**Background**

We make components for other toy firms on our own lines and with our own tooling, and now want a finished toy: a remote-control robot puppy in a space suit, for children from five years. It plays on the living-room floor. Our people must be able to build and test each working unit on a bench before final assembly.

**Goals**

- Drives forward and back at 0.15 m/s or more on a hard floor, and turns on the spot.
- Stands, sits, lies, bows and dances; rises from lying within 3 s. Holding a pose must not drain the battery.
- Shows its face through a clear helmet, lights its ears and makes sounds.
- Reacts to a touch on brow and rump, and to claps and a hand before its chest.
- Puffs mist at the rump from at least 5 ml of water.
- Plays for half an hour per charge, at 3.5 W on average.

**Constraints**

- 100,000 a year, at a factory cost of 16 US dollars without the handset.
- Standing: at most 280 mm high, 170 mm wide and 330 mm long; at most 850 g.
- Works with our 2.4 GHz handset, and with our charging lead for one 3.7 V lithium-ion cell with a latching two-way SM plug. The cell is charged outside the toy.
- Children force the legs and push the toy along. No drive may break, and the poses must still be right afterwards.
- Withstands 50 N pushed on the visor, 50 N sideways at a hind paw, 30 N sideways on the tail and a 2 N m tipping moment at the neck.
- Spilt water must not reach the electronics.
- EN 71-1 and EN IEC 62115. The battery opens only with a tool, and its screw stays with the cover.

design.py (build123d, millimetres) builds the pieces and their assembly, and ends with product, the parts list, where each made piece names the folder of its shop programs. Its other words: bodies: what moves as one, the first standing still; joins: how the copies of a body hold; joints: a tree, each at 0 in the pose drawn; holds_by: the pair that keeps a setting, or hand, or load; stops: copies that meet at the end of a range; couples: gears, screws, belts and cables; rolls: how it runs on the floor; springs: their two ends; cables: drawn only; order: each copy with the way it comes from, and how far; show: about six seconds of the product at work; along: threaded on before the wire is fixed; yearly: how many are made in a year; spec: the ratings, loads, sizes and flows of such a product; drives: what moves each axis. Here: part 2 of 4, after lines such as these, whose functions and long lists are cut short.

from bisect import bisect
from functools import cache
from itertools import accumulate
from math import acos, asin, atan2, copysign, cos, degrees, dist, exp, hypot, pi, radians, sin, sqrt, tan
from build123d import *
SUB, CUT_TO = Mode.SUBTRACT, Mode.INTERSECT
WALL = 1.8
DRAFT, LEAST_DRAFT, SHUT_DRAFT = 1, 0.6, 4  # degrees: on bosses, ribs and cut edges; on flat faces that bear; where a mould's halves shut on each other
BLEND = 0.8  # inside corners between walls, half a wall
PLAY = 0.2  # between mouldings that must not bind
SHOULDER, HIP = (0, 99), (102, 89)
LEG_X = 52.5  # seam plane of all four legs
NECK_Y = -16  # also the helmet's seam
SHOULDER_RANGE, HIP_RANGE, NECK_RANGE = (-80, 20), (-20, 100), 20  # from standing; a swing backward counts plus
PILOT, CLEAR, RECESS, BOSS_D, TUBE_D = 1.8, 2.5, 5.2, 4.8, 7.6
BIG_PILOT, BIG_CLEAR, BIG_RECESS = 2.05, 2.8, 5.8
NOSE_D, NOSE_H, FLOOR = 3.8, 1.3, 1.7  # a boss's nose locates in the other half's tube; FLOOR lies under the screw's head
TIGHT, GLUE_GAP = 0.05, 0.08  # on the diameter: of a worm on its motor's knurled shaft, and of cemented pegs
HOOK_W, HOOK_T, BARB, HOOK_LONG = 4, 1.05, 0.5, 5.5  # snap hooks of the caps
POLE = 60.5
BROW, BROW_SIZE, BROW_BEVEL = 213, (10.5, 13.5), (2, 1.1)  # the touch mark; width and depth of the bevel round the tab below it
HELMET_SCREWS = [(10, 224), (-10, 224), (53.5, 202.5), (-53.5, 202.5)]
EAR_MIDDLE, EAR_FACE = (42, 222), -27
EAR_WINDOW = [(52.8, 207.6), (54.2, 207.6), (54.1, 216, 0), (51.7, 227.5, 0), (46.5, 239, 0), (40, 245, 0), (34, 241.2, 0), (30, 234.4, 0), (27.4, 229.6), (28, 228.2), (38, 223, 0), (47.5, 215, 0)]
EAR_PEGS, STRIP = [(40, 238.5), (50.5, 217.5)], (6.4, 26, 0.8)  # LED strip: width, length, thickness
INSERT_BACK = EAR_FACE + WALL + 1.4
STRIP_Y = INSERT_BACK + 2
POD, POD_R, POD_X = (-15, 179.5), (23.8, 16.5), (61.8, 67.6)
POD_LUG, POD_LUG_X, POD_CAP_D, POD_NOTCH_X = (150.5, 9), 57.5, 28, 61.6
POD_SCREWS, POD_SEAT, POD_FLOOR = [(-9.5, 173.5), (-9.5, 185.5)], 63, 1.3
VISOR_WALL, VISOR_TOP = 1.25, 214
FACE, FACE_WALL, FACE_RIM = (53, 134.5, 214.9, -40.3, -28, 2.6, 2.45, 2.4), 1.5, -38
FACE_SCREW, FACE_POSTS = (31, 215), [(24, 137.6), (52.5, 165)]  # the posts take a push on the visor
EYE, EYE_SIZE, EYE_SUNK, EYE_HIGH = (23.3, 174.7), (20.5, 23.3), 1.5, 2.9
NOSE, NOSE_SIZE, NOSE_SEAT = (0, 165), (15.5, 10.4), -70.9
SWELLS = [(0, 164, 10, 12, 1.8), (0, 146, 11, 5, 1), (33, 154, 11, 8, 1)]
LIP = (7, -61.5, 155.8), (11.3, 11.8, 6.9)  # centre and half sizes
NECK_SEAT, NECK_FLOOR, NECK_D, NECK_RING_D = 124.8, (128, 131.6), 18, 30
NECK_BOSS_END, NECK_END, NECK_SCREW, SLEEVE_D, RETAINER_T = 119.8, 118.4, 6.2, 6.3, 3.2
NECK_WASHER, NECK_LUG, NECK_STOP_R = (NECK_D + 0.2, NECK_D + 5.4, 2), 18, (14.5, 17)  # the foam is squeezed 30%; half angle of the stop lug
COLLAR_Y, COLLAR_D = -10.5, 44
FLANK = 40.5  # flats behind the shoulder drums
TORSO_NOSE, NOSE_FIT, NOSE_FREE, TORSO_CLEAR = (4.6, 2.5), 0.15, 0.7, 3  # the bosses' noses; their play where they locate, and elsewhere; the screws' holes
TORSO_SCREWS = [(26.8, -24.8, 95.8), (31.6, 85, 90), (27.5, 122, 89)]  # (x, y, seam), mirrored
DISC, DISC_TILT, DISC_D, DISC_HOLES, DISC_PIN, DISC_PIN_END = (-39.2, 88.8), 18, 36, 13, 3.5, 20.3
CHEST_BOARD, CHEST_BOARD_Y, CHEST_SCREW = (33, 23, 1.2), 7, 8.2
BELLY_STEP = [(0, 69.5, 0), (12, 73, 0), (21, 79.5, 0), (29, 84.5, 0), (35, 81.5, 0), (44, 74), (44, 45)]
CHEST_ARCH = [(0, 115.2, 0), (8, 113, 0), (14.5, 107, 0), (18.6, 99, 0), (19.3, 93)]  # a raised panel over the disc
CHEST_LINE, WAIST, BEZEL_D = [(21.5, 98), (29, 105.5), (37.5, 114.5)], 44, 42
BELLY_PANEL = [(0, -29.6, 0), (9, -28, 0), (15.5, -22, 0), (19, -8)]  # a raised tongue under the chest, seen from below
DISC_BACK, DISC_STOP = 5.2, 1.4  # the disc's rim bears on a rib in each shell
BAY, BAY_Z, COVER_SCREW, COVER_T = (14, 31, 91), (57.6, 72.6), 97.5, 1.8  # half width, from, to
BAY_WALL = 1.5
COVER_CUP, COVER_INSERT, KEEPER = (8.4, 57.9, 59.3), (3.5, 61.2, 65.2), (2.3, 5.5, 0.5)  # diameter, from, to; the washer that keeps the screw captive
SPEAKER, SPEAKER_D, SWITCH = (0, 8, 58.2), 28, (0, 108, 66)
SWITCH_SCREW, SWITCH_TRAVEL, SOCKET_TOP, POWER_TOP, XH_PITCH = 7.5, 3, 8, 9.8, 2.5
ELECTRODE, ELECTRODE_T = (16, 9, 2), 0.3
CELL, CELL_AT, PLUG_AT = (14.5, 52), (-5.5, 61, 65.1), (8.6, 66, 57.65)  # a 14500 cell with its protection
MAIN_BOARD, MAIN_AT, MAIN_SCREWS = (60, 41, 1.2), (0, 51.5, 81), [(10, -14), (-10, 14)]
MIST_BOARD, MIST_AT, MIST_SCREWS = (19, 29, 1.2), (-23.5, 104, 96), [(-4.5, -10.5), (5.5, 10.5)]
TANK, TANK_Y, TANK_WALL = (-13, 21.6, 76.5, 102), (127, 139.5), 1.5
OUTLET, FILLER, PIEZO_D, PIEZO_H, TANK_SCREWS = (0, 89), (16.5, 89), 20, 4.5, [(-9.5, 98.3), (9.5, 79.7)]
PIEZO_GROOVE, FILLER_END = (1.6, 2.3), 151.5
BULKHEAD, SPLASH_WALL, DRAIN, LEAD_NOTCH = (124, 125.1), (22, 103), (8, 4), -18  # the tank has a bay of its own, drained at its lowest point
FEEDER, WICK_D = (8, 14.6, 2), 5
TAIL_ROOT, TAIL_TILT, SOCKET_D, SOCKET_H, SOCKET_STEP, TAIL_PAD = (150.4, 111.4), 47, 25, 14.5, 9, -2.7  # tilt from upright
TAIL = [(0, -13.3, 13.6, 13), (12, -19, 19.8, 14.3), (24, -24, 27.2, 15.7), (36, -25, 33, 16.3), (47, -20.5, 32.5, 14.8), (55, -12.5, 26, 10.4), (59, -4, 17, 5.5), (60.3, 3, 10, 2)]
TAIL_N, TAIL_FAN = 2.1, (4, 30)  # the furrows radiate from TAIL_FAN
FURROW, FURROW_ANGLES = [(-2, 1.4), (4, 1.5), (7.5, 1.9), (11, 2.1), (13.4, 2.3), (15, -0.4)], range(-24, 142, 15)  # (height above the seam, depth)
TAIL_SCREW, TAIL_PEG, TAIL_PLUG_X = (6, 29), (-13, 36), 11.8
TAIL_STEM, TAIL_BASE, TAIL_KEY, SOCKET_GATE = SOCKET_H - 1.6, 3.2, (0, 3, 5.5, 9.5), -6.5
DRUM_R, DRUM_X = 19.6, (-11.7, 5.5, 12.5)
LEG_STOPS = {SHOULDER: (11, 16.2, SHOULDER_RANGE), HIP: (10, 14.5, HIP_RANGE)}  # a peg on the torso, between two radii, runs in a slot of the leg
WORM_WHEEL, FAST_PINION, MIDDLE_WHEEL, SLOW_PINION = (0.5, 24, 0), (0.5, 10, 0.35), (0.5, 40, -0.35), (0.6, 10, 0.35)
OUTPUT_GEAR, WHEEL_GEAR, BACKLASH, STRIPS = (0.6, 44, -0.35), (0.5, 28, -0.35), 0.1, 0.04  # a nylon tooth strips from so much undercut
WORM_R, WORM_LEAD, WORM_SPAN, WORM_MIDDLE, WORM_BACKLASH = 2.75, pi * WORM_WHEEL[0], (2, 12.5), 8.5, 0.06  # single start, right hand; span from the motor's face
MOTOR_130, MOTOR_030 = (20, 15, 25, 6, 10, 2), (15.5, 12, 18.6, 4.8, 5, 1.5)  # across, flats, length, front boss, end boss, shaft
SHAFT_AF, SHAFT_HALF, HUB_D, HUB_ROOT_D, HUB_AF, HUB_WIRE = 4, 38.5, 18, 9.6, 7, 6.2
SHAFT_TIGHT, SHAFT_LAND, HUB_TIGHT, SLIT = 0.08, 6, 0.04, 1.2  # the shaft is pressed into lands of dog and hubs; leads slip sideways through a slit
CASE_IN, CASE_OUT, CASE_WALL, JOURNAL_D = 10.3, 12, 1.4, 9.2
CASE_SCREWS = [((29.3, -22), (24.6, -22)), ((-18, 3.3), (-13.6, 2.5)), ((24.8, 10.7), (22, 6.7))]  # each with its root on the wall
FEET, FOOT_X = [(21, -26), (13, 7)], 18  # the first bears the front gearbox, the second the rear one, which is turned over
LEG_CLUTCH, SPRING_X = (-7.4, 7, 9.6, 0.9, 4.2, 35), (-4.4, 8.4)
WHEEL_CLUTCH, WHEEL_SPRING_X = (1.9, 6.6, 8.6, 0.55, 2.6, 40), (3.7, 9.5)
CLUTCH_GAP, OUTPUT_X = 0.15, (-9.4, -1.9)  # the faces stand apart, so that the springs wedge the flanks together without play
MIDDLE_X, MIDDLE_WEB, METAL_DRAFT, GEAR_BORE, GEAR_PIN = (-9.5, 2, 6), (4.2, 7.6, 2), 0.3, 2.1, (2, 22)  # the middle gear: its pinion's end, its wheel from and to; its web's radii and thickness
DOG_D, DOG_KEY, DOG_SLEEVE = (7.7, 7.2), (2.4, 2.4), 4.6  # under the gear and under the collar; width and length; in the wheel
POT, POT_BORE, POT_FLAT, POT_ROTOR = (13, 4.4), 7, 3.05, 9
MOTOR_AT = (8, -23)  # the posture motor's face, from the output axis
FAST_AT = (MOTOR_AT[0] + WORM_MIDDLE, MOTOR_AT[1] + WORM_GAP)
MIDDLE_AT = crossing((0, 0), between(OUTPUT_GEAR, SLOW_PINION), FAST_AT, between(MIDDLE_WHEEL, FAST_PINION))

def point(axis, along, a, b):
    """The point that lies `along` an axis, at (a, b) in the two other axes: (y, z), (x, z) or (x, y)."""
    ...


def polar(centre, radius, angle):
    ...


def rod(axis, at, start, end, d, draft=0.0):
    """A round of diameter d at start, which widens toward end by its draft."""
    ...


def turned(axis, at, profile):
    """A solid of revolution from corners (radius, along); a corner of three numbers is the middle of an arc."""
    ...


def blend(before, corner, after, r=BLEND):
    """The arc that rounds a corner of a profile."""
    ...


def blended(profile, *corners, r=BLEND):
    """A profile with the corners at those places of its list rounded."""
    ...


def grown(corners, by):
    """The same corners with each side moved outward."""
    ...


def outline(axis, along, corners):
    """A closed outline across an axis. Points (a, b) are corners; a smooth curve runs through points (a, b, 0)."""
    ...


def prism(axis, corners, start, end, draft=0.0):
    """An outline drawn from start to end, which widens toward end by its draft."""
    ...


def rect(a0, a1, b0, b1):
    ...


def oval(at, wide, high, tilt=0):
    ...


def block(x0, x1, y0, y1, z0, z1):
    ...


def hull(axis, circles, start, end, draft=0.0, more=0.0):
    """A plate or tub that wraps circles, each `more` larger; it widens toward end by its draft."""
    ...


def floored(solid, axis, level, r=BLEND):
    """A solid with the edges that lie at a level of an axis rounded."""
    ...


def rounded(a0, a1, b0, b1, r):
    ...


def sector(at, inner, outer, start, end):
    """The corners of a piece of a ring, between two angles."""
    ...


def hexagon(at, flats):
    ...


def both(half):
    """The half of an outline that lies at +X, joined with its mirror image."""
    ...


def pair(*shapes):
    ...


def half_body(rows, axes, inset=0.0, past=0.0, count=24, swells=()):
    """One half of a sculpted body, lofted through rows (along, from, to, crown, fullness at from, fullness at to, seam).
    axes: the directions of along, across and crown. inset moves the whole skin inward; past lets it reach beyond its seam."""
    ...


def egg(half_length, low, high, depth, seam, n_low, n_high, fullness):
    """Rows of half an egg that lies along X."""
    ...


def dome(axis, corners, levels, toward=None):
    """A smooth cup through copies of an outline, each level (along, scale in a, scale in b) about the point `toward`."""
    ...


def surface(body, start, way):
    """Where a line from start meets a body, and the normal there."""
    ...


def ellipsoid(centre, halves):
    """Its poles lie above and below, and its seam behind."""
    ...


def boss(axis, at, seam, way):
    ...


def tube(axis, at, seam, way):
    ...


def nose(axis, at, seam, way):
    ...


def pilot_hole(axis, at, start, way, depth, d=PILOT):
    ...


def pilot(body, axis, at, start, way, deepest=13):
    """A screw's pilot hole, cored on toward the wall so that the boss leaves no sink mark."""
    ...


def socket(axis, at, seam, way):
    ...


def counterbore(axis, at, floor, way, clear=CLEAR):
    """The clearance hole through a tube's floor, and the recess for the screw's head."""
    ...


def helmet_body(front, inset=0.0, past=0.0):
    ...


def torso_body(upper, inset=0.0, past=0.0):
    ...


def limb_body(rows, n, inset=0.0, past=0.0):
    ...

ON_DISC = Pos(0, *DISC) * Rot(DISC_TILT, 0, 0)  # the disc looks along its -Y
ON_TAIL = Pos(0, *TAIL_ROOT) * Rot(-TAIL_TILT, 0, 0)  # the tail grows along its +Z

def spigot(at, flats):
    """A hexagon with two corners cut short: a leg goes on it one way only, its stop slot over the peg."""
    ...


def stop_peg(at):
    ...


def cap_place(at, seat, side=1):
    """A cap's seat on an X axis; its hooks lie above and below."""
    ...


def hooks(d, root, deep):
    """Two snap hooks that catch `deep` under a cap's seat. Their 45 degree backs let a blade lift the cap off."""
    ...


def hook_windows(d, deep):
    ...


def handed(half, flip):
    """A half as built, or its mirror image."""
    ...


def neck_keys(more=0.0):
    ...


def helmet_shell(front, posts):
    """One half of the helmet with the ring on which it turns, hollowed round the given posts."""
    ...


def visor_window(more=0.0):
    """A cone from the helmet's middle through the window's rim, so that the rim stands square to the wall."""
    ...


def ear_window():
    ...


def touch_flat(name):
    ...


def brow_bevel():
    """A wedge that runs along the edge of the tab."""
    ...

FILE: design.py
@cache
def make_helmet_front():
    skin = helmet_body(True)
    stubs = [((x, FACE_SCREW[1]), FACE_RIM) for x in (-FACE_SCREW[0], FACE_SCREW[0])]
    at, normal = surface(skin, (0, -100, BROW), (0, 1, 0))
    mark = Plane(at + normal * 0.25, x_dir=(1, 0, 0), z_dir=normal)
    ring = Solid.revolve(Face(Wire.make_circle(1, Plane.XZ).moved(Pos(BROW_SIZE[0] / 2, 0, 0))), 360, Axis.Z)
    with BuildPart() as helmet:
        add(helmet_shell(True, [boss("Y", at, NECK_Y, -1) for at in HELMET_SCREWS] + [rod("Y", at, y, -80, BOSS_D, DRAFT) for at, y in stubs] + [touch_flat("brow")]))
        add([nose("Y", at, NECK_Y, -1) for at in HELMET_SCREWS])
        add([visor_window(), *pair(ear_window())], mode=SUB)
        add(brow_bevel(), mode=SUB)
        add([pilot(skin, "Y", at, y, -1) for at, y in stubs + [(at, NECK_Y + NOSE_H) for at in HELMET_SCREWS]], mode=SUB)
        add(mark * ring.transform_geometry(Matrix([[1, 0, 0, 0], [0, BROW_SIZE[1] / BROW_SIZE[0], 0, 0], [0, 0, 1, 0], [0, 0, 0, 1]])), mode=SUB)
    return helmet.part


def pod_pilots():
    return [rod("X", at, 54.5, 80, PILOT) for at in POD_SCREWS]


@cache
def make_helmet_back():
    ribs = [prism("Y", rect(55.2, 66, z - 2.3, z + 2.3), y - 3.5, 30, DRAFT) for y, z in POD_SCREWS]
    shoulders = [STRIP_Y + STRIP[2], STRIP_Y]  # the upper post bears on the LED strip, the lower on the insert
    face_posts = lambda end: [rod("Y", at, FACE_RIM + FACE_WALL + 0.05, end, 3.4, LEAST_DRAFT) for at in FACE_POSTS]
    with BuildPart() as helmet:
        add(helmet_shell(False, [tube("Y", at, NECK_Y, 1) for at in HELMET_SCREWS] + pair(*ribs, *face_posts(30), *(rod("Y", at, NECK_Y - 3, 40, 4, DRAFT) for at in EAR_PEGS))))
        add(pair(*(rod("Y", at, y, NECK_Y + 1, 3.6, DRAFT) for at, y in zip(EAR_PEGS, shoulders))))
        add(pair(*(rod("Y", at, INSERT_BACK + 0.3, NECK_Y, 1.9) for at in EAR_PEGS), *face_posts(NECK_Y)))
        add([socket("Y", at, NECK_Y, 1) for at in HELMET_SCREWS], mode=SUB)
        add([hole for at in HELMET_SCREWS for hole in counterbore("Y", at, NECK_Y + NOSE_H, 1)] + pair(*pod_pilots()), mode=SUB)
    return helmet.part


def visor_notch():
    """It clears the ring of the neck."""
    return prism("Y", rect(-18.5, 18.5, 119, 141), -30, -48, -SHUT_DRAFT)


def make_visor():
    with BuildPart() as visor:
        add(helmet_body(True, WALL + 0.15))
        add(prism("Y", rect(-70, 70, 120, VISOR_TOP), FACE_RIM - 0.05, -90, -1), mode=CUT_TO)
        add([helmet_body(True, WALL + 0.15 + VISOR_WALL, 1), rod("Y", (0, BROW + 1.5), -45, -80, 22, 1), visor_notch()], mode=SUB)
        add(pair(rod("Y", FACE_SCREW, -35, -70, BOSS_D + 1, 1)), mode=SUB)
    return visor.part


def face_dome(inset=0.0, past=0.0):
    return half_body(egg(*FACE), "XZY", inset, past, 33, tuple(SWELLS))


def face_body(inset=0.0):
    return face_dome(inset, bool(inset)).fuse(*pair(ellipsoid(LIP[0], [half - inset for half in LIP[1]])))


def face_room(wall):
    return face_body(wall).cut(*pair(eye_outline(2.4 * wall, wall)), rod("Y", NOSE, NOSE_SEAT + wall, -80, NOSE_SIZE[0] + 2))


@cache
def make_face():
    with BuildPart() as flange:
        add(helmet_body(True, WALL + 0.4))
        add(block(-55.2, 55.2, FACE_RIM, FACE_RIM + FACE_WALL, 132.3, 219.2), mode=CUT_TO)
        add(pair(rod("Y", HELMET_SCREWS[2], -30, -45, BOSS_D + 1), rod("Y", FACE_SCREW, -30, -45, CLEAR)), mode=SUB)
    with BuildPart() as room:
        add(face_room(FACE_WALL))
        add(pair(rod("Y", EYE, eye_seat()[0].Y + 3.6, -80, 7, DRAFT)) + [rod("Y", NOSE, NOSE_SEAT + 4, -80, 7, DRAFT)], mode=SUB)
    with BuildPart() as face:
        add(face_body())
        add(block(-60, 60, -90, FACE_RIM + 0.7, 120, 230), mode=CUT_TO)
        add(flange.part)
        add([room.part, *pair(eye_outline(0.3)), prism("Y", oval(NOSE, NOSE_SIZE[0] + 0.3, NOSE_SIZE[1] + 0.3), NOSE_SEAT, -80)], mode=SUB)
        add(pair(rod("Y", EYE, -50, -80, 4)) + [rod("Y", NOSE, -60, -80, 4)], mode=SUB)
    return face.part


@cache
def eye_seat():
    """The face's tangent plane at an eye, sunk to the floor of the eye's socket."""
    at, normal = surface(face_dome(), (EYE[0], -100, EYE[1]), (0, 1, 0))
    normal = Vector(normal.X, normal.Y, 0).normalized()
    return at + Vector(0, EYE_SUNK, 0), normal


def eye_outline(more=0.0, back=0.0):
    at, normal = eye_seat()
    rim = Wire.make_ellipse((EYE_SIZE[1] + more) / 2, (EYE_SIZE[0] + more) / 2 / -normal.Y, Plane(at + Vector(0, back, 0), (0, 0, 1), normal))
    return Solid.extrude(Face(rim), (0, -12, 0))


def make_eye():
    at, normal = eye_seat()
    with BuildPart() as eye:
        add(eye_outline())
        add(Solid.make_sphere(42).moved(Pos(at - normal * (42 - EYE_HIGH))), mode=CUT_TO)
        add(rod("Y", EYE, at.Y - 1, at.Y + 3.2, 4 - GLUE_GAP))
    return eye.part


def make_nose():
    wide, high = NOSE_SIZE
    with BuildPart() as piece:
        add(dome("Y", oval(NOSE, wide, high), [(NOSE_SEAT - deep, k, k) for deep, k in ((0, 1), (1.3, 0.975), (2.5, 0.88), (3.4, 0.68), (3.9, 0.42), (4.1, 0.2))], NOSE))
        add(rod("Y", NOSE, NOSE_SEAT - 1, NOSE_SEAT + 3.6, 4 - GLUE_GAP))
        add(rod("Y", NOSE, NOSE_SEAT - 1.5, NOSE_SEAT + 4, 1.8), mode=SUB)
    return piece.part


@cache
def make_left_ear_insert():
    x, top = EAR_PEGS[0]
    flange = [(55, 206.6), (55, 216, 0), (52.6, 227.8, 0), (47.3, 239.5, 0), (40, 246, 0), (33.2, 241.7, 0), (29.2, 234.8, 0), (26.6, 229.4), (27.5, 226.5), (38, 221, 0), (47, 212.5, 0), (52.3, 206.6)]
    with BuildPart() as insert:
        add(prism("Y", grown(EAR_WINDOW, -0.15), EAR_FACE + 0.8, INSERT_BACK))
        add(prism("Y", flange, EAR_FACE + WALL + 0.05, INSERT_BACK))
        add([rod("Y", at, INSERT_BACK - 0.5, STRIP_Y, 4.4) for at in EAR_PEGS])
        add([block(x + side * 3.4, x + side * 4.7, INSERT_BACK - 0.5, STRIP_Y + 1, top - 13.5, top - 2) for side in (-1, 1)])
        add([rod("Y", at, INSERT_BACK, STRIP_Y + 1, 2) for at in EAR_PEGS], mode=SUB)
    return insert.part


def make_right_ear_insert():
    return handed(make_left_ear_insert(), True)


def pod_body(inset=0.0):
    (r, top_r), (x, top_x) = POD_R, POD_X
    drum = turned("X", POD, [(0, 45), (r - inset + 0.25, 45), (r - inset - 0.1, x - inset / 2), (top_r - inset / 2, top_x - inset), (0, top_x - inset)])
    return drum + hull("X", [(POD[0], POD_LUG[0], POD_LUG[1] - inset), (POD[0], 162, POD_LUG[1] - inset)], POD_LUG_X - inset, 36, DRAFT)


@cache
def make_left_pod():
    seat = POD_SEAT + 0.4
    with BuildPart() as room:
        add(pod_body(1.6))
        add(rod("X", POD, seat - POD_FLOOR, 75, POD_CAP_D + 2.6, DRAFT), mode=SUB)
    with BuildPart() as pod:
        add(pod_body())
        add(hull("X", [(POD[0], POD_LUG[0], POD_LUG[1] - 1.6), (POD[0], 160, POD_LUG[1] - 1.6)], POD_LUG_X - 0.5, POD_LUG_X + 0.7))
        add([room.part, rod("X", POD, seat, 75, POD_CAP_D, LEAST_DRAFT), *(cap_place(POD, seat) * window for window in hook_windows(POD_CAP_D, POD_FLOOR))], mode=SUB)
        add([helmet_body(True, -0.12, 0.3), helmet_body(False, -0.12, 0.3), pod_ear_notch()], mode=SUB)
        add([rod("X", at, POLE - 0.1, POD_SEAT, BOSS_D, DRAFT) for at in POD_SCREWS])
        add([rod("X", at, 55, 70, CLEAR) for at in POD_SCREWS], mode=SUB)
    return pod.part


def pod_ear_notch():
    return prism("X", rect(EAR_FACE - 0.2, -7.5, 197.5, 220), POD_NOTCH_X, 50, SHUT_DRAFT)


def make_right_pod():
    return handed(make_left_pod(), True)


def make_pod_cap():
    r = POD_CAP_D / 2
    with BuildPart() as cup:
        add(turned("Z", (0, 0), [(0, 2.6), (r - 1.8, 2.6), (r - 1.6, 0), (r - 0.4, 0), (r - PLAY / 2, 0.5), (r - PLAY / 2, 2.6), (r - PLAY / 2 + 0.03, 4.25), (r + 2, 4.25), (r + 1.9, 5.4), (r - 0.4, 5.4), (r - 1.6, 3.9), (0, 4.2)]))
        add(block(-20, 20, -HOOK_W / 2 - 0.7, HOOK_W / 2 + 0.7, -1, 2.6), mode=SUB)
        add(hooks(POD_CAP_D, 2.6, POD_FLOOR))
    return cup.part


def neck_screws():
    """The head's plug passes between their bosses."""
    return [polar((0, NECK_Y), NECK_SCREW, angle) for angle in (55, 125, 235, 305)]


def neck_bore():
    return rod("Z", (0, NECK_Y), NECK_END - 1, 140, NECK_D - 4, DRAFT).cut(*(rod("Z", at, 135, NECK_END - 2, 4.6, DRAFT) for at in neck_screws()))


def make_neck_post():
    """Its flange bears on the helmet's floor, its keys lie in the helmet's seam, and its foot turns in the torso."""
    r, flange = NECK_D / 2, NECK_FLOOR[1] + 0.28
    with BuildPart() as post:
        add(turned("Z", (0, NECK_Y), [(0, NECK_END), (r - 0.5, NECK_END), (r - 0.15, NECK_END + 0.4), (r + 0.05, flange), (13, flange), (13, flange + WALL), (0, flange + WALL)]))
        add(neck_keys())
        add([neck_bore(), *(pilot_hole("Z", at, NECK_END, 1, 11) for at in neck_screws())], mode=SUB)
    return post.part


def make_neck_retainer():
    with BuildPart() as retainer:
        add(rod("Z", (0, NECK_Y), NECK_END, NECK_END - RETAINER_T, 24, DRAFT))
        add(prism("Z", sector((0, NECK_Y), 11, NECK_STOP_R[1], 90 - NECK_LUG, 90 + NECK_LUG), NECK_END, NECK_END - RETAINER_T, LEAST_DRAFT))
        add([rod("Z", (0, NECK_Y), 110, 125, SLEEVE_D + GLUE_GAP), *(rod("Z", at, 110, 125, CLEAR) for at in neck_screws())], mode=SUB)
        add(prism("Z", rect(0, 15, NECK_Y - SLIT / 2, NECK_Y + SLIT / 2), NECK_END - RETAINER_T, NECK_END, LEAST_DRAFT), mode=SUB)  # the head's leads slip in here
    return retainer.part


def make_neck_washer():
    """It is drawn as cut; between torso and retainer it gives the neck its friction."""
    bore, d, thick = NECK_WASHER
    with BuildPart() as washer:
        with BuildSketch():
            Circle(d / 2)
            Circle(bore / 2, mode=SUB)
        extrude(amount=thick)
    return washer.part


def collar_seat():
    return rod("Z", (0, COLLAR_Y), NECK_SEAT, 140, COLLAR_D + 0.4, 1)


def make_collar():
    r, plate = COLLAR_D / 2, NECK_SEAT + 0.05
    with BuildPart() as collar:
        add(turned("Z", (0, COLLAR_Y), blended([(0, plate), (r - 1.8, plate), (r - 1.6, 115), (r - 0.2, 115), (r, plate + 1), (r - 0.15, 133), (r - 1.6, 133), (r - 1.8, plate + 1.8), (0, plate + 1.8)], 7)))
        add(prism("X", [(-40, 100), (20, 100), (20, 132.6), (0, 131.6, 0), (-12, 130.6, 0), (-26, 128.8, 0), (-40, 127.9)], -30, 30), mode=CUT_TO)
        add([torso_body(True, -0.1) - block(-30, 30, -40, 20, plate, 140), rod("Z", (0, NECK_Y), NECK_SEAT - 1, 130, NECK_RING_D + 0.4)], mode=SUB)
    return collar.part


def make_touch_electrode():
    with BuildPart() as plate:
        with BuildSketch():
            RectangleRounded(*ELECTRODE)
        extrude(amount=ELECTRODE_T)
    return plate.part


# ---------------------------------------------------------------- torso, tail and mist unit

def torso_screws():
    return [((side * x, y), seam) for x, y, seam in TORSO_SCREWS for side in (-1, 1)]


def flanks(upper, inset=0.0):
    """What the flats behind the shoulder drums leave."""
    way = 1 if upper else -1
    return prism("Y", both([(FLANK - inset + 0.2, SHOULDER[1] - 20 * way), (FLANK - inset - 0.5, SHOULDER[1] + 50 * way)]), -60, 170)


def disc_window():
    return ON_DISC * rod("Y", (0, 0), -10, DISC_BACK + 0.02, DISC_D + 0.3)


def disc_stop(upper):
    """A rib behind the disc's rim, so that the disc cannot tip on its pins."""
    rim = lambda z: tuple((ON_DISC * Pos(0, DISC_BACK + 0.06, z)).position)[1:]
    rib = lambda y, z, end: prism("Z", rect(-DISC_STOP / 2, DISC_STOP / 2, y, y + 12), z, end, LEAST_DRAFT)
    if upper:
        y, z = rim(DISC_D / 2 - 2.5)
        return rib(y - 5, z - 1, 125) & prism("X", [(y, z), (y + 2, z), (y + 7, 122), rim(DISC_D)], -2, 2)
    y, z = rim(-DISC_D / 2)
    return rib(y + 0.1, z + 1.5, 55) & prism("X", [(y - 2, 80), (y + 2, z + 1.5), (y + 7, 55), (y - 2, 55)], -2, 2)


def splash_wall(more=0.0):
    """The middle of the bulkhead, which the lower torso carries up past the tank's top."""
    half, top = SPLASH_WALL
    return prism("Y", both([(half + more, top + more), (half + more + 0.5, HIP[1] - 4)]), BULKHEAD[0] - 2, BULKHEAD[1] + 2)


def bulkhead(upper):
    wall = lambda start, end: prism("Z", rect(-45, 45, *BULKHEAD), start, end, LEAST_DRAFT)
    return wall(HIP[1] - 3, 135) - splash_wall(0.1) if upper else wall(SPLASH_WALL[1], 50)

def bulkhead_root(room):
    """A room of the lower torso, rounded where the bulkhead stands on the shell."""
    return room.fillet(0.6, [edge for edge in room.edges() if abs(edge.center().Y - BULKHEAD[0]) < 2 and edge.center().Z < 80])


def seam_holes():
    """Bearings of the four hubs, seats of the chest disc's pins, and the mist outlet and filler."""
    return [*pair(*(rod("X", at, 34, 50, HUB_D + 0.25) for at in (SHOULDER, HIP))), ON_DISC * rod("X", (DISC_PIN, 0), -20.9, 20.9, 3.1),
            rod("Y", OUTLET, 145, 160, 9.2), rod("Y", FILLER, 142, 160, 7.3)]


def torso_shell(upper, posts):
    """One half of the torso with the bezel of the chest disc and the tank's bulkhead, hollowed round the given posts."""
    way = 1 if upper else -1
    pads = [prism("Z", rect(37.3, 50, y - 11.5, y + 11.5), z - 3 * way, z + 40 * way, DRAFT) for y, z in (SHOULDER, HIP)]
    hollow = torso_body(upper, WALL, 1) - bulkhead(upper)
    with BuildPart() as room:
        add(hollow if upper else [bulkhead_root(part) for part in hollow.solids()])
        add(disc_stop(upper), mode=SUB)
        add([*posts, *pair(*pads, prism("Z", rect(18.8, 20.4, -45, -32.4), 90 - 5 * way, 90 + 35 * way, DRAFT))], mode=SUB)
        add(flanks(upper, WALL), mode=CUT_TO)
    with BuildPart() as shell:
        add(torso_body(upper))
        add(flanks(upper), mode=CUT_TO)
        if upper:
            add(torso_body(True, -0.3) & prism("Y", both(CHEST_ARCH), -50, -30))
            add((ON_DISC * rod("Y", (0, 0), 0, 7, DISC_D + 4.4, 6)) & block(-30, 30, -60, -38.4, DISC[1] + 1.1, 120))
        else:
            add(torso_body(False, -0.3) & (ON_DISC * rod("Y", (0, 0), -6, 6, BEZEL_D)))
        add([room.part, disc_window(), *seam_holes()], mode=SUB)
    return shell.part


def tail_slot():
    y = TAIL_ROOT[0] + TAIL_PAD / 2 * sin(radians(TAIL_TILT))
    return hull("Z", [(0, y - 2.2, 1.45), (0, y + 2.4, 1.45)], 102, 125, DRAFT)


def score(line):
    """A fine line on the chest, seen from the front."""
    return prism("Y", [line[0], *((*p, 0) for p in line[1:-1]), line[-1], (line[-1][0], line[-1][1] + 0.7), *((x, z + 0.7, 0) for x, z in line[-2:0:-1]), (line[0][0], line[0][1] + 0.7)], -50, -12)


@cache
def make_torso_upper():
    skin = torso_body(True)
    stop = prism("Z", sector((0, NECK_Y), *NECK_STOP_R, 10, 89.8 - NECK_LUG - NECK_RANGE), NECK_END - RETAINER_T, 130, LEAST_DRAFT)
    posts = [*(boss("Z", at, seam, 1) for at, seam in torso_screws()), touch_flat("rump"), *pair(stop),
             rod("Z", (0, COLLAR_Y), NECK_SEAT - WALL, 140, COLLAR_D + 3.6, 1), rod("Z", (0, NECK_Y), NECK_BOSS_END, 140, NECK_D + 5.4, DRAFT),
             ON_TAIL * block(-20, 20, -20, 20, TAIL_PAD, 20), prism("Z", rect(-1, 1, TANK_Y[0] + 4, TANK_Y[0] + 9), TANK[3] + 0.1, 130, DRAFT)]
    crease = prism("Z", rect(-FLANK, FLANK, WAIST - 0.15, WAIST + 0.15), 98, 125, DRAFT)
    with BuildPart() as shell:
        add(torso_shell(True, posts))
        add([rod("Z", at, seam - TORSO_NOSE[1], seam + 4, TORSO_NOSE[0]) for at, seam in torso_screws()])
        add([collar_seat(), rod("Z", (0, NECK_Y), NECK_BOSS_END - 1, 130, NECK_D + 0.1, DRAFT), tail_slot()], mode=SUB)
        add([pilot(skin, "Z", at, seam - TORSO_NOSE[1], 1) for at, seam in torso_screws()], mode=SUB)
        add([line - torso_body(True, 0.2) for line in (*pair(score(CHEST_LINE)), crease)], mode=SUB)
    return shell.part


def nose_sockets():
    """A round socket at the front and a slot at the rear locate the upper torso; the other four leave their noses free, so that the shells may shrink unlike."""
    (d, high), places = TORSO_NOSE, torso_screws()
    (first, first_seam), ((x, y), last_seam) = places[1], places[-1]
    slot = [(x, y + side * NOSE_FREE / 2, (d + NOSE_FIT) / 2) for side in (-1, 1)]
    return [rod("Z", first, first_seam - high, first_seam + 6, d + NOSE_FIT), hull("Z", slot, last_seam - high, last_seam + 6),
            *(rod("Z", at, seam - high, seam + 6, d + NOSE_FREE) for at, seam in [places[0], *places[2:-1]])]


def gearbox_feet():
    """Where the gearboxes are screwed down: (x, y) and the top of the post."""
    places = [(SHOULDER[0] + FEET[0][0], SHOULDER[1] + FEET[0][1]), (HIP[0] - FEET[1][0], HIP[1] - FEET[1][1])]
    return [((side * FOOT_X, y), z - 1) for y, z in places for side in (-1, 1)]


def board_posts():
    return [((MAIN_AT[0] + side * x, MAIN_AT[1] + y), MAIN_AT[2]) for x, y in MAIN_SCREWS for side in (1, -1)]


def switch_posts():
    return [((side * SWITCH_SCREW, SWITCH[1]), SWITCH[2]) for side in (-1, 1)]


def mist_posts():
    return [((MIST_AT[0] + x, MIST_AT[1] + y), MIST_AT[2]) for x, y in MIST_SCREWS]


def cover_shape(more=0.0):
    half, start, end = BAY
    return hull("Z", rounded(-half - 1.2, half + 1.2, start - 1.2, end + 1.2, 2), BAY_Z[0], 50, DRAFT * bool(more), more) + \
        hull("Z", [(0, end, COVER_CUP[0] / 2 + 0.1), (0, COVER_SCREW, COVER_CUP[0] / 2 + 0.1)], BAY_Z[0], 50, DRAFT * bool(more), more)


def bay_tub(more=0.0, draft=DRAFT):
    """The cell's bay with its roof rounded all round, `more` larger each way."""
    half, start, end = BAY
    return floored(hull("Z", rounded(-half, half, start, end, 1.5), BAY_Z[1] + more, 45, draft, more), "Z", BAY_Z[1] + more, BLEND + more)


def bay_room():
    """Ribs keep the cell from its plug and from the bay's ends."""
    (_, start, end), (x, y, _) = BAY, CELL_AT
    ribs = [rect(2, 3.4, start + 8, end - 10), rect(x - 4.6, x - 3.4, start - 2, y - CELL[1] / 2 - 0.4), rect(x - 0.6, x + 0.6, y + CELL[1] / 2 + 0.4, end + 2)]
    return bay_tub().cut(*(prism("Z", rib, BAY_Z[1] - 9, BAY_Z[1] + 1, DRAFT) for rib in ribs))


def cover_screw_room():
    """Room for the cover's cup and washer. The brass insert goes in from inside, so that the screw draws it onto its shoulder."""
    (cup, _, top), (d, start, end), at = COVER_CUP, COVER_INSERT, (0, COVER_SCREW)
    return [rod("Z", at, top, 50, cup + PLAY, DRAFT), rod("Z", at, top + KEEPER[2] + 0.3, 50, KEEPER[1] + 0.5), rod("Z", at, 50, end, 2.9), rod("Z", at, start, end + 1, d - 0.06)]


def drain():
    wide, long = DRAIN
    return hull("Z", rounded(-wide / 2, wide / 2, BULKHEAD[1] + 0.55, BULKHEAD[1] + 0.55 + long, 1), 55, 70)


def tab_slot():
    """The cover's tab and the cell's lead pass the bay's front wall here."""
    return prism("Z", rect(-4, 11, BAY[1] - 5, BAY[1] + 3), BAY_Z[0] + 0.01, 80, DRAFT)


@cache
def make_torso_lower():
    skin = torso_body(False)
    stubs = gearbox_feet() + switch_posts() + mist_posts()
    bay = [bay_tub(BAY_WALL), cover_shape(1.6).moved(Pos(0, 0, 1.4)),
           rod("Z", (0, COVER_SCREW), COVER_INSERT[1], 50, COVER_CUP[0] + 3.2, DRAFT), rod("Z", (0, COVER_SCREW), COVER_INSERT[2], 50, 2 * COVER_INSERT[0], DRAFT)]
    seat = rod("Z", SPEAKER[:2], SPEAKER[2] + 3, 50, SPEAKER_D + 3) - rod("Z", SPEAKER[:2], 70, SPEAKER[2], SPEAKER_D + 0.2) - rod("Z", SPEAKER[:2], 70, 45, SPEAKER_D - 2.6)
    cradle = [prism("Z", rect(x - 0.7, x + 0.7, TANK_Y[0] + 1, TANK_Y[0] + 9), TANK[2] - 0.1, 50, DRAFT) for x in (-6, 14)]
    posts = [*(tube("Z", at, seam, -1) for at, seam in torso_screws()), *(rod("Z", at, z, 50, BOSS_D, DRAFT) for at, z in stubs), *bay, seat, *cradle,
             *(rod("Z", at, z, BAY_Z[1] + 1, BOSS_D, DRAFT) for at, z in board_posts())]
    grille = [SPEAKER[:2]] + [polar(SPEAKER, r, 360 * k / n) for r, n in ((4.5, 6), (9, 12)) for k in range(n)]
    belly = prism("Y", [(-44, 74), *((-p[0], *p[1:]) for p in BELLY_STEP[4:0:-1]), *BELLY_STEP, (-44, 45)], -50, -9)
    belly = belly.cut(ON_DISC * rod("Y", (0, 0), -12, 7, BEZEL_D + 0.4), prism("Z", both(BELLY_PANEL), 44, 70, DRAFT))
    with BuildPart() as shell:
        add(torso_shell(False, posts))
        add([bulkhead(False) & splash_wall(), *(rod("Z", at, z, HIP[1] - 2, BOSS_D, DRAFT) for at, z in mist_posts())])
        add(belly - torso_body(False, 0.6, 1), mode=SUB)
        add(pair(*map(stop_peg, LEG_STOPS)))
        add([cover_shape(PLAY), bay_room(), tab_slot(), block(-3.3, 3.3, SWITCH[1] - 1.8, SWITCH[1] + 1.8, 50, 64), *(rod("Z", at, 50, 60, 2) for at in grille), drain()], mode=SUB)
        add(nose_sockets() + [hole for at, seam in torso_screws() for hole in counterbore("Z", at, seam - TORSO_NOSE[1], -1, TORSO_CLEAR)], mode=SUB)
        add([pilot(skin, "Z", at, z, -1) for at, z in stubs] + [pilot_hole("Z", at, z, -1, 7) for at, z in board_posts()], mode=SUB)
        add([*cover_screw_room(), block(LEAD_NOTCH - 1, LEAD_NOTCH + 1, BULKHEAD[0] - 1, BULKHEAD[1] + 1, SPLASH_WALL[1] - 1.1, SPLASH_WALL[1] + 1)], mode=SUB)
    return shell.part


def make_battery_cover():
    """Its screw lies sunk in a cup."""
    low, start, (cup, seat, top) = BAY_Z[0] - COVER_T, BAY[1], COVER_CUP
    with BuildPart() as cover:
        add([cover_shape() & block(-30, 30, 0, 120, low, 70), rod("Z", (0, COVER_SCREW), BAY_Z[0], top, cup, -DRAFT)])
        add(block(-3.7, 3.7, start + 0.6, start + 2.8, low + 0.5, BAY_Z[0] + 1.4))
        add(block(-3.7, 3.7, start - 3.6, start + 2.8, BAY_Z[0] + 0.1, BAY_Z[0] + 1.4))
        add([block(-3.9, 3.9, start - 3, start + 0.6, low - 1, BAY_Z[0] + 0.1), rod("Z", (0, COVER_SCREW), 50, 60, 2.9), rod("Z", (0, COVER_SCREW), seat, 50, 5.6, DRAFT)], mode=SUB)
    return cover.part


def make_chest_disc():
    r, ring = DISC_D / 2, 9
    face = [(0, -2.9), (4.3, -2.9), (4.8, -2.5), (ring - 0.6, -2.3), (ring - 0.3, -1.9), (ring + 0.2, -2.2), (14, -1.5, 0), (r - 0.5, -0.7), (r - 0.1, -0.1)]
    with BuildPart() as disc:
        add(turned("Y", (0, 0), face + [(r, DISC_PIN), (r - 0.1, DISC_BACK), (r - 1.5, DISC_BACK), *blend((r - 1.5, DISC_BACK), (r - 1.7, 0.8), (10, -0.6)), (10, -0.4, 0), (0, -1)]))
        add(pair(rod("X", (DISC_PIN, 0), r - 0.8, DISC_PIN_END, 3)) + [rod("Y", (0, side * CHEST_SCREW), CHEST_BOARD_Y, -1.2, BOSS_D, DRAFT) for side in (-1, 1)])
        add(pair(rod("Y", (DISC_HOLES + 0.2, 0), CHEST_BOARD_Y - 0.3, -0.65, 7.2, LEAST_DRAFT)))  # these wells keep the lamps' light from the receiver
        for x in (-DISC_HOLES, 0, DISC_HOLES):
            add(turned("Y", (x, 0), [(0, -4), (4, -4 + abs(x) / 10), (2.25, -1.9 + abs(x) / 10), (2.35, CHEST_BOARD_Y), (0, CHEST_BOARD_Y)]), mode=SUB)
        add([pilot_hole("Y", (0, side * CHEST_SCREW), CHEST_BOARD_Y, -1, 7) for side in (-1, 1)], mode=SUB)
    return disc.part


def tail_body():
    return limb_body(tuple(TAIL), TAIL_N)


def tail_furrow(angle):
    """A V-shaped furrow that runs from the tail's rim up its side, and fades out there."""
    way = polar((0, 0), 1, 90 - angle)
    reach = lambda x: dist(TAIL_FAN, tuple(surface(tail_body(), (x, *polar(TAIL_FAN, 50, 90 - angle)), (0, *way))[0])[1:])
    vee = lambda x, r: outline("X", x, [tip := polar(TAIL_FAN, r, 90 - angle), *(polar(tip, 7, 90 - angle + side * 34) for side in (-1, 1))])
    return Solid.make_loft([vee(x, reach(max(x, 0.1)) - deep) for x, deep in FURROW], ruled=True)


def tail_pilot():
    return pilot_hole("Z", (0, 0), -TAIL_STEM, 1, 11, BIG_PILOT)


@cache
def tail_blank():
    with BuildPart() as blank:
        add(tail_body() & prism("X", rect(-40, 50, 0.01, 70), 0, 20, -LEAST_DRAFT))
        add([tail_furrow(angle) for angle in FURROW_ANGLES], mode=SUB)
    return blank.part


def scar_pocket(more=0.0):
    """A shallow pocket in the tail's base, open to the seam, which takes the scar of the socket's gate."""
    return prism("X", grown(rect(SOCKET_GATE - 1.7, SOCKET_GATE + 1.7, -1, 0.8), more), -1, 1.6 + more, -SHUT_DRAFT)


def tail_room(inset=0.0):
    """The wall is thicker behind the furrows."""
    rows = tuple((z - 2 * (z > 40), front + 1.4, back - 2, half - 0.3) for z, front, back, half in TAIL)
    return limb_body(rows, TAIL_N, WALL + inset, 1) & prism("X", rect(-40, 50, TAIL_BASE + inset, 70), -2, 20, -DRAFT)


@cache
def tail_half(left):
    with BuildPart() as room:
        add(tail_room())
        add([(boss if left else tube)("X", TAIL_SCREW, 0, 1), rod("X", TAIL_PEG, -3, 20, BOSS_D if left else 6.4, DRAFT)], mode=SUB)
    with BuildPart() as half:
        add(tail_blank())
        add([room.part, scar_pocket()], mode=SUB)
        if left:
            add([nose("X", at, 0, 1) for at in (TAIL_SCREW, TAIL_PEG)] + [rod("Z", (0, 0), TAIL_BASE - 0.5, -TAIL_STEM, 5.6), block(*TAIL_KEY, -2, 1)])
            add([pilot(tail_body(), "X", at, -NOSE_H, 1) for at in (TAIL_SCREW, TAIL_PEG)] + [tail_pilot()], mode=SUB)
        else:
            add([socket("X", at, 0, 1) for at in (TAIL_SCREW, TAIL_PEG)] + [rod("X", TAIL_PEG, 0, 9.6, 3.4, -DRAFT), rod("Z", (0, 0), -1, TAIL_BASE + 1, 5.8)], mode=SUB)
            add(counterbore("X", TAIL_SCREW, NOSE_H, 1), mode=SUB)
    return half.part


def make_tail_left():
    return handed(tail_half(True), False)


def make_tail_right():
    return handed(tail_half(False), True)


def make_tail_plug():
    with BuildPart() as plug:
        add(turned("Z", (0, 0), [(0, 3), (1.5, 3), (1.6, 0), (2.5, 0), (2.72, 0.4), (2.77, 3.3), (2.77, 4.2), (0, 4.2)]))
    return plug.part


def make_tail_socket():
    r = SOCKET_D / 2
    with BuildPart() as cup:
        add(turned("Z", (0, 0), blended([(2.9, SOCKET_H - 2), (r - 2.1, SOCKET_H - 2), (r - 1.5, -9), (r + 0.4, -9), (r, SOCKET_STEP), (r - 0.3, SOCKET_STEP + 0.3),
                                         (r - 0.4, SOCKET_H - 0.5), (r - 0.7, SOCKET_H), (2.9, SOCKET_H)], 1, r=1)))
        add([torso_body(True, -0.05).moved(ON_TAIL.inverse()), prism("Z", grown(rect(*TAIL_KEY), 0.1), SOCKET_H - 3, SOCKET_H + 1)], mode=SUB)
    return cup.part


def make_tank():
    front, back = TANK_Y
    inside = [rod("Y", at, back - 4.5, back, d, DRAFT) for at, d in [(OUTLET, 8), *((at, BOSS_D) for at in TANK_SCREWS)]]
    with BuildPart() as tank:
        add(hull("Y", rounded(*TANK, 3), front, back, -DRAFT))
        add([rod("Y", FILLER, FILLER_END, back - 1, 6.8, DRAFT), *(rod("Y", at, back + PIEZO_H - 0.6, back - TANK_WALL, d, DRAFT) for at, d in [(OUTLET, PIEZO_D + 2.4), *((at, BOSS_D) for at in TANK_SCREWS)])])
        add(hull("Y", rounded(*TANK, 3), front - 1, back - TANK_WALL, -DRAFT, -TANK_WALL).cut(*inside), mode=SUB)
        add([rod("Y", OUTLET, back, 150, PIEZO_D + 0.1, DRAFT), rod("Y", OUTLET, back + 1, front, 5.2, DRAFT), rod("Y", FILLER, FILLER_END + 1, back - 3, 4.1, DRAFT), block(-1.3, 1.3, back + 1.2, 150, OUTLET[1] + 9, OUTLET[1] + 13)], mode=SUB)
        add([pilot_hole("Y", at, back + PIEZO_H - 0.6, -1, 7.1) for at in TANK_SCREWS], mode=SUB)
    return tank.part


def make_tank_lid():
    front = TANK_Y[0]
    with BuildPart() as lid:
        add(hull("Y", rounded(*TANK, 3), front - TANK_WALL, front))
        add(hull("Y", rounded(*TANK, 3), front, front + 1.2, 0, -TANK_WALL - 0.1) - hull("Y", rounded(*TANK, 3), front, front + 2, 0, -TANK_WALL - 1.3))
        add(rod("Y", OUTLET, front - 0.5, front + 2.5, 3.4))
    return lid.part


def make_mist_nozzle():
    y = TANK_Y[1] + PIEZO_H - 0.6
    with BuildPart() as nozzle:
        add([rod("Y", OUTLET, y, y + 1.6, PIEZO_D + 2.6), rod("Y", OUTLET, 155.4, y + 1, 8.8, DRAFT), *(hull("Y", [(*OUTLET, 5), (*at, 2.8)], y, y + 1.6) for at in TANK_SCREWS)])
        add([rod("Y", OUTLET, 156, y - 1, 5.8, DRAFT), *(rod("Y", at, y - 1, y + 3, CLEAR) for at in TANK_SCREWS)], mode=SUB)
    return nozzle.part


def make_filler_plug():
    """The filler squeezes it 12%. Its pinhole lets air into the tank, and is too fine for the water's head."""
    with BuildPart() as plug:
        add(turned("Z", (0, 0), [(0.8, -5), (1.8, -5), (2.4, -4.2), (2.4, 0), (3.4, 0), (3.4, 1.4), (1.6, 1.8), (1.6, 3), (0.25, 3), (0.25, 2.2), (0.7, 1.8)]))
    return plug.part


def make_wick_feeder():
    """A strip of felt that hangs on the wick and reaches the tank's floor."""
    wide, long, thick = FEEDER
    with BuildPart() as strip:
        with BuildSketch():
            with Locations((0, (wide - long) / 2)):
                RectangleRounded(wide, long, 2)
            Circle(WICK_D / 2 - 0.1, mode=SUB)
        extrude(amount=thick)
    return strip.part


def board(size, holes):
    wide, long, thick = size
    with BuildPart() as plate:
        add(hull("Z", rounded(-wide / 2, wide / 2, -long / 2, long / 2, BOARD_CORNER), 0, thick))
        add([rod("Z", at, -1, 3, d) for at, d in holes], mode=SUB)
    return plate.part


BOARD_HOLES = {"main": [(at, 2.5) for at in MAIN_SCREWS], "chest": [((0, side * CHEST_SCREW), 2.5) for side in (-1, 1)], "mist": [(at, 2.5) for at in MIST_SCREWS], "ear": [((0, STRIP[1] / 2 - 3), 2)]}
BOARD_CORNER = 2
# Where leads are soldered, on each board
EAR_PADS, AERIAL_PAD = [(0, -7.6), (0, -10.8)], (-27.4, 6.2)
CHEST_PADS = [(-7.4, -5.4), (-9.4, -8.6), (-5.8, -8.6), (-13, -8.6), (-11, -5.4), (-14.2, -5.4)]
MIST_PADS, PIEZO_SOCKET = [(0.6, -12.2), (3.8, -12.2), (7, -12.2), (7, -9)], (-4, 10.4)


def make_main_board():
    return board(MAIN_BOARD, BOARD_HOLES["main"])


def make_chest_board():
    return board(CHEST_BOARD, BOARD_HOLES["chest"])


def make_mist_board():
    return board(MIST_BOARD, BOARD_HOLES["mist"])


def make_ear_board():
    return board(STRIP, BOARD_HOLES["ear"])


# ---------------------------------------------------------------- gears, clutch and gear cases

def teeth(gear, start, end, helix=0.0, draft=0.0):
    """An involute gear about X, with a tooth toward +Y at X = 0. A helix is right-handed; each flank leaves it where it would lock in the mould.
    With draft it is full size at its end, and thins toward its start."""
    module, count, shift = gear
    pitch, slope = module * count / 2, tan(radians(helix))
    base, tip, root = pitch * cos(radians(20)), pitch + module * (0.95 + shift), pitch - module * (1.25 - shift)
    involute = lambda r: tan(acos(min(base / r, 1))) - acos(min(base / r, 1))
    thick = module * (pi / 2 + 2 * shift * tan(radians(20))) - BACKLASH / 2
    radii = [root, (max(root, base) + tip) / 2, tip]

    def ring(x):
        less = (end - x) * tan(radians(draft))
        half = lambda r, side: degrees((thick / 2 - less * (r < tip) + min(side * slope * x, STRIPS)) / pitch + involute(pitch) - involute(r))
        edges = []
        for k in range(count):
            on = lambda r, side, k=k: point("X", x, *polar((0, 0), r - less * (1 + (r == tip)), 360 * k / count + side * half(r, side)))
            edges += [Edge.make_three_point_arc(*(on(r, -1) for r in radii)), Edge.make_line(on(tip, -1), on(tip, 1)),
                      Edge.make_three_point_arc(*(on(r, 1) for r in radii[::-1])), Edge.make_line(on(root, 1), on(root, -1, k + 1))]
        return Wire(edges)

    if helix:
        return Solid.make_loft([ring(x) for x in (start, -STRIPS / slope, STRIPS / slope, end)], ruled=True)
    return Solid.make_loft([ring(start), ring(end)], ruled=True) if draft else Solid.extrude(Face(ring(start)), (end - start, 0, 0))


def make_worm_wheel():
    """Nylon, on an acetal worm; its teeth lie at the worm's lead angle."""
    with BuildPart() as gear:
        add([teeth(WORM_WHEEL, -1.6, 1.6, degrees(atan2(WORM_LEAD, 2 * pi * WORM_R))), teeth(FAST_PINION, 1.6, 6.2)])
        add(rod("X", (0, 0), -3, 8, GEAR_BORE), mode=SUB)
    return gear.part


def make_middle_gear():
    """Steel, greased, between two nylon gears: its ten-tooth pinion carries the legs' whole torque, and the output gear slides along it when the clutch slips."""
    (start, step, end), (hub, rim, web) = MIDDLE_X, MIDDLE_WEB
    with BuildPart() as gear:
        add([teeth(SLOW_PINION, start, step, draft=METAL_DRAFT), teeth(MIDDLE_WHEEL, step, end, draft=METAL_DRAFT)])
        add(turned("X", (0, 0), blended([(hub, step), (hub + 0.1, end - web), (rim - 0.1, end - web), (rim, step)], 1, 2)), mode=SUB)
        add(rod("X", (0, 0), start - 1, end + 1, GEAR_BORE), mode=SUB)
    return gear.part


def clutch_teeth(clutch, deeper=0.0):
    """Six face teeth on a dog or, a little deeper, the grooves that take them."""
    face, inner, outer, high, wide, slope = clutch
    half = lambda h: wide / 2 - h / tan(radians(slope))
    flank = [(face - 0.1, half(-0.1)), (face + high + deeper, half(high + deeper))]
    tooth = prism("Y", flank + [(x, -z) for x, z in flank[::-1]], inner - deeper, sqrt(outer ** 2 - flank[0][1] ** 2) - 0.05 + 3 * deeper)
    return [tooth.rotate(Axis.X, 60 * k) for k in range(6)]


def make_output_gear():
    """It turns and slides on the dog's sleeve. Against the spring's 84 N it rides out at 0.7 N m greased and 1.05 dry; its teeth bear 1.3."""
    (start, end), (face, _, r, *_) = OUTPUT_X, LEG_CLUTCH
    with BuildPart() as gear:
        add(teeth(OUTPUT_GEAR, start, end))
        add([rod("X", (0, 0), face + CLUTCH_GAP, start - 1, 2 * r + 1.4, DRAFT), rod("X", (0, 0), SPRING_X[0], end + 1, 2 * r + 0.8, DRAFT)], mode=SUB)
        add([rod("X", (0, 0), start, end, DOG_D[0] + 0.15), *clutch_teeth(LEG_CLUTCH, 0.1)], mode=SUB)
    return gear.part


def shaft_seat(land, *mouths):
    """A land that grips the cross shaft, and from it a tapered lead-in to each mouth."""
    bore = hexagon((0, 0), SHAFT_AF - SHAFT_TIGHT)
    near = lambda mouth: min(land, key=lambda x: abs(x - mouth))
    return [prism("X", bore, *land), *(prism("X", bore, near(mouth), mouth, LEAST_DRAFT) for mouth in mouths)]


def sensor_flat(more=0.0):
    """All that lies on the shaft's side of the flat that sets the potentiometer's track against the legs."""
    return block(CASE_OUT, 20, -5, 5, -POT_FLAT - more, 5)


def make_clutch_dog():
    """It carries the whole clutch as one cartridge. Its flat sets the potentiometer and its two keys set the hubs, so that the legs have one zero."""
    (face, _, r, *_), end, (wide, long) = LEG_CLUTCH, HUB_X[0], DOG_KEY
    journal, sleeve, seat, stub = JOURNAL_D / 2, DOG_D[0] / 2, DOG_D[1] / 2, POT_BORE / 2
    with BuildPart() as dog:
        add(turned("X", (0, 0), [(0, -end), (stub - 0.05, -end), (stub, -CASE_OUT), (journal - 0.4, -CASE_OUT), (journal, 0.4 - CASE_OUT), (journal, 0.1 - CASE_IN), (journal + 1, 0.1 - CASE_IN),
                                 (journal + 1, face - 2.5), (r, face - 2.5), (r, face), (sleeve, face), (sleeve - 0.15, SPRING_X[1]), (seat, SPRING_X[1]), (seat - 0.04, CASE_OUT), (0, CASE_OUT)]))
        add([rod("X", (0, 0), CASE_OUT, end, POT_BORE, -LEAST_DRAFT) & sensor_flat(), *clutch_teeth(LEG_CLUTCH)])
        add(pair(prism("X", rect(-wide / 2, wide / 2, 2.35, stub - 0.25), end, end + long, -DRAFT)))
        add(shaft_seat((face - 2.5, face - 2.5 + SHAFT_LAND), -end - 0.01, end + 0.01), mode=SUB)
    return dog.part


def make_spring_collar():
    """It is welded on the dog with the spring held down, and is the cartridge's second journal."""
    start, bore, journal = SPRING_X[1], DOG_D[1] / 2, JOURNAL_D / 2
    with BuildPart() as collar:
        add(turned("X", (0, 0), [(bore, start), (journal + 1, start), (journal + 1, CASE_IN - 0.1), (journal, CASE_IN - 0.1), (journal, CASE_OUT - 0.2), (journal - 0.2, CASE_OUT), (bore - 0.04, CASE_OUT)]))
    return collar.part


CLUTCH_SPRING = {"wire": 1.4, "outer": 10.6, "active_coils": 4.5, "free_length": 19.6, "fitted_length": SPRING_X[1] - SPRING_X[0]}
WHEEL_SPRING = {"wire": 0.8, "outer": 8.9, "active_coils": 2.5, "free_length": 9.8, "fitted_length": WHEEL_SPRING_X[1] - WHEEL_SPRING_X[0]}
WICK_SPRING = {"wire": 0.3, "outer": 4.4, "active_coils": 5, "free_length": 8, "fitted_length": 5}
WICK_START = TANK_Y[0] + WICK_SPRING["fitted_length"]


def coil(sizes):
    with BuildPart() as spring:
        add(rod("Z", (0, 0), 0, sizes["fitted_length"], sizes["outer"]))
        add(rod("Z", (0, 0), -1, 20, sizes["outer"] - 2 * sizes["wire"]), mode=SUB)
    return spring.part


def make_clutch_spring():
    return coil(CLUTCH_SPRING)


def make_wheel_spring():
    return coil(WHEEL_SPRING)


def make_wick_spring():
    return coil(WICK_SPRING)


def make_cross_shaft():
    with BuildPart() as shaft:
        add(prism("X", hexagon((0, 0), SHAFT_AF), -SHAFT_HALF, SHAFT_HALF))
    return shaft.part


def make_bronze_pin():
    """The steel middle gear turns on it, greased."""
    with BuildPart() as pin:
        add(rod("Z", (0, 0), 0, GEAR_PIN[1], GEAR_PIN[0]))
    return pin.part


HUB_X = (CASE_OUT + POT[1] + 0.2, 35.2, 37, LEG_X + DRUM_X[0], LEG_X - WALL)  # inner end, flange from and to, shoulder, tip


def make_leg_hub():
    """Its sleeve flares into the web, where a side load on the paw passes to the shaft."""
    inner, flange, journal, shoulder, tip = HUB_X
    r, (wide, long), floor = HUB_D / 2, DOG_KEY, SHAFT_HALF + 0.1
    with BuildPart() as hub:
        add(turned("X", (0, 0), blended([(0, inner), (3.5, inner), (3.75, inner + 0.3), (4.05, floor - SHAFT_LAND), (HUB_ROOT_D / 2, shoulder - 1.8), (r - 1.3, shoulder - 1.8), (r - 1.2, flange),
                                         (r + 1.6, flange), (r + 1.6, journal), (r, journal), (r, shoulder), (0, shoulder)], 4)))
        add(prism("X", spigot((0, 0), HUB_AF), tip, shoulder - 1, DRAFT) & turned("X", (0, 0), [(0, 30), (5, 30), (5, tip - 1.6), (3.3, tip), (0, tip)]))
        add([*shaft_seat((floor - SHAFT_LAND, floor), inner - 1), pilot_hole("X", (0, 0), tip, -1, 10.4, BIG_PILOT), block(inner - 1, inner + long + PLAY, -wide / 2 - 0.1, wide / 2 + 0.1, 0, 5)], mode=SUB)
        add([rod("X", (0, -HUB_WIRE), 30, 45, 2.6), prism("X", rect(-SLIT / 2, SLIT / 2, -r - 3, -HUB_WIRE), flange + 0.3, shoulder + 1, LEAST_DRAFT), block(30, flange + 0.3, -SLIT / 2, SLIT / 2, -r - 3, -HUB_WIRE)], mode=SUB)
    return hub.part

@cache
def worm(shaft):
    """Along Z from the motor's face; at +X the middle of its thread lies at whole leads."""
    module, (start, end) = WORM_WHEEL[0], WORM_SPAN
    root, tip = WORM_R - 1.25 * module, WORM_R + 0.95 * module
    half = lambda r: (WORM_LEAD + BACKLASH) / 4 - WORM_BACKLASH / 2 - (r - WORM_R) * tan(radians(20))
    with BuildPart() as screw:
        with BuildLine(mode=Mode.PRIVATE) as turn:
            Helix(WORM_LEAD, WORM_LEAD / 2, WORM_R)
        flank = Face(outline("Y", 0, [(root - 0.2, -half(root - 0.2)), (tip, -half(tip)), (tip, half(tip)), (root - 0.2, half(root - 0.2))]))
        thread = Solid.sweep(flank, Wire(turn.edges()), is_frenet=True)
        add(rod("Z", (0, 0), start, end, 2 * root).rotate(Axis.Z, 90))
        add([thread.moved(Pos(0, 0, k * WORM_LEAD / 2) * Rot(0, 0, 180 * k)) for k in range(4, 15)])
        add(rod("Z", (0, 0), 0, 15, shaft - TIGHT), mode=SUB)
    return screw.part


def make_posture_worm():
    return worm(MOTOR_130[5])


def make_wheel_worm():
    return worm(MOTOR_030[5])


CASE_POCKET = [(-16.4, -29.9, 0.8), (21.5, -27.6, 3), (*MIDDLE_AT, 10.8), (0, 0, 14), (-16.4, -15.3, 0.8)]
CASE_BLEND = CASE_WALL / 2


def case_tub(floor, more):
    """The pocket's outline from the seam to a floor, `more` larger, and rounded there to suit."""
    return floored(hull("X", CASE_POCKET, floor, 0, DRAFT, more), "X", floor, CASE_BLEND + more)


def motor_bores(motor, at):
    """The motor's front and end bosses, along Y from its face."""
    return [rod("Y", (0, at[1]), at[0] - 1, at[0] + 2, motor[3] + 0.15), rod("Y", (0, at[1]), at[0] - motor[2] + 1, at[0] - motor[2] - 4, motor[4] + 0.2)]


def lead_in(at, mouth, d):
    """A chamfer at the mouth of a bore that runs toward +X."""
    return turned("X", at, [(0, mouth - 0.1), (d / 2 + 0.5, mouth - 0.1), (d / 2 - 0.1, mouth + 0.5), (0, mouth + 0.5)])


def foot_root(y, z):
    """The fillets at the root of a foot."""
    side = lambda way: [(CASE_OUT - 0.5, z + way * 1.9), *blend((CASE_OUT - 0.05, z + way * 3), (CASE_OUT - 0.05, z + way), (FOOT_X, z + way), CASE_BLEND)]
    return prism("Y", side(1) + side(-1)[::-1], y - 3.3, y + 3.3)


@cache
def gearbox_half(left):
    """The left half takes the screws and carries the potentiometer; the noses of its three ears locate the right half."""
    face, level = MOTOR_AT
    pins, seat = [(FAST_AT, 6.4 if left else 1.8), (MIDDLE_AT, 6.2 if left else 9.7)], POT[0] / 2 + 0.02
    with BuildPart() as pocket:
        add(hull("X", CASE_POCKET, CASE_IN, -1, DRAFT))
        add(prism("X", [(face + 0.02, -35), (face + 1.6, -35), (face + 1.6, level + 9), (-20, level + 9), (-20, level + 7.5), (face + 0.02, level + 7.5)], 12, -2, -LEAST_DRAFT), mode=SUB)
    with BuildPart() as rooms:
        add([floored(room, "X", CASE_IN, CASE_BLEND) for room in pocket.solids()])
        add([rod("X", at, x, 12, 4.6, DRAFT) for at, x in pins], mode=SUB)
    with BuildPart() as case:
        add(case_tub(CASE_OUT, CASE_WALL))
        add([hull("X", [(*at, 3), (*root, 2)], 0, 7.5 if left else NOSE_H + FLOOR, -DRAFT) for at, root in CASE_SCREWS])
        add([prism("X", rect(y - 3.6, y + 3.6, z - 1.05, z + 1.05), CASE_OUT - 0.5, FOOT_X + 3, -LEAST_DRAFT) for y, z in FEET])
        add([foot_root(*at) for at in FEET])
        if left:
            add([nose("X", at, 0, 1) for at, _ in CASE_SCREWS])
            add(hull("X", rounded(-POT[0] / 2, POT[0] / 2, -POT[0] / 2, POT[0] / 2, 0.5), CASE_OUT - 0.5, CASE_OUT + 2, 0, 1.2))
            add(block(CASE_OUT, 20, -seat, seat, -seat, seat), mode=SUB)
        add([rooms.part, rod("X", (0, 0), 5, 13, JOURNAL_D + PLAY), *motor_bores(MOTOR_130, MOTOR_AT), *(rod("X", at, 11.1, 0, 2.03, DRAFT) for at, _ in pins)], mode=SUB)
        add([lead_in((0, 0), CASE_IN, JOURNAL_D + PLAY), *(lead_in(at, x, 2.05) for at, x in pins)], mode=SUB)
        add([pilot_hole("X", at, -NOSE_H, 1, 10) if left else socket("X", at, 0, 1) + rod("X", at, -1, 4, CLEAR) for at, _ in CASE_SCREWS], mode=SUB)
        add([hull("Z", [(FOOT_X, y, CLEAR / 2), (FOOT_X + 6, y, CLEAR / 2)], z - 2, z + 2) for y, z in FEET], mode=SUB)
    return case.part


def make_gearbox_left():
    return handed(gearbox_half(True), False)
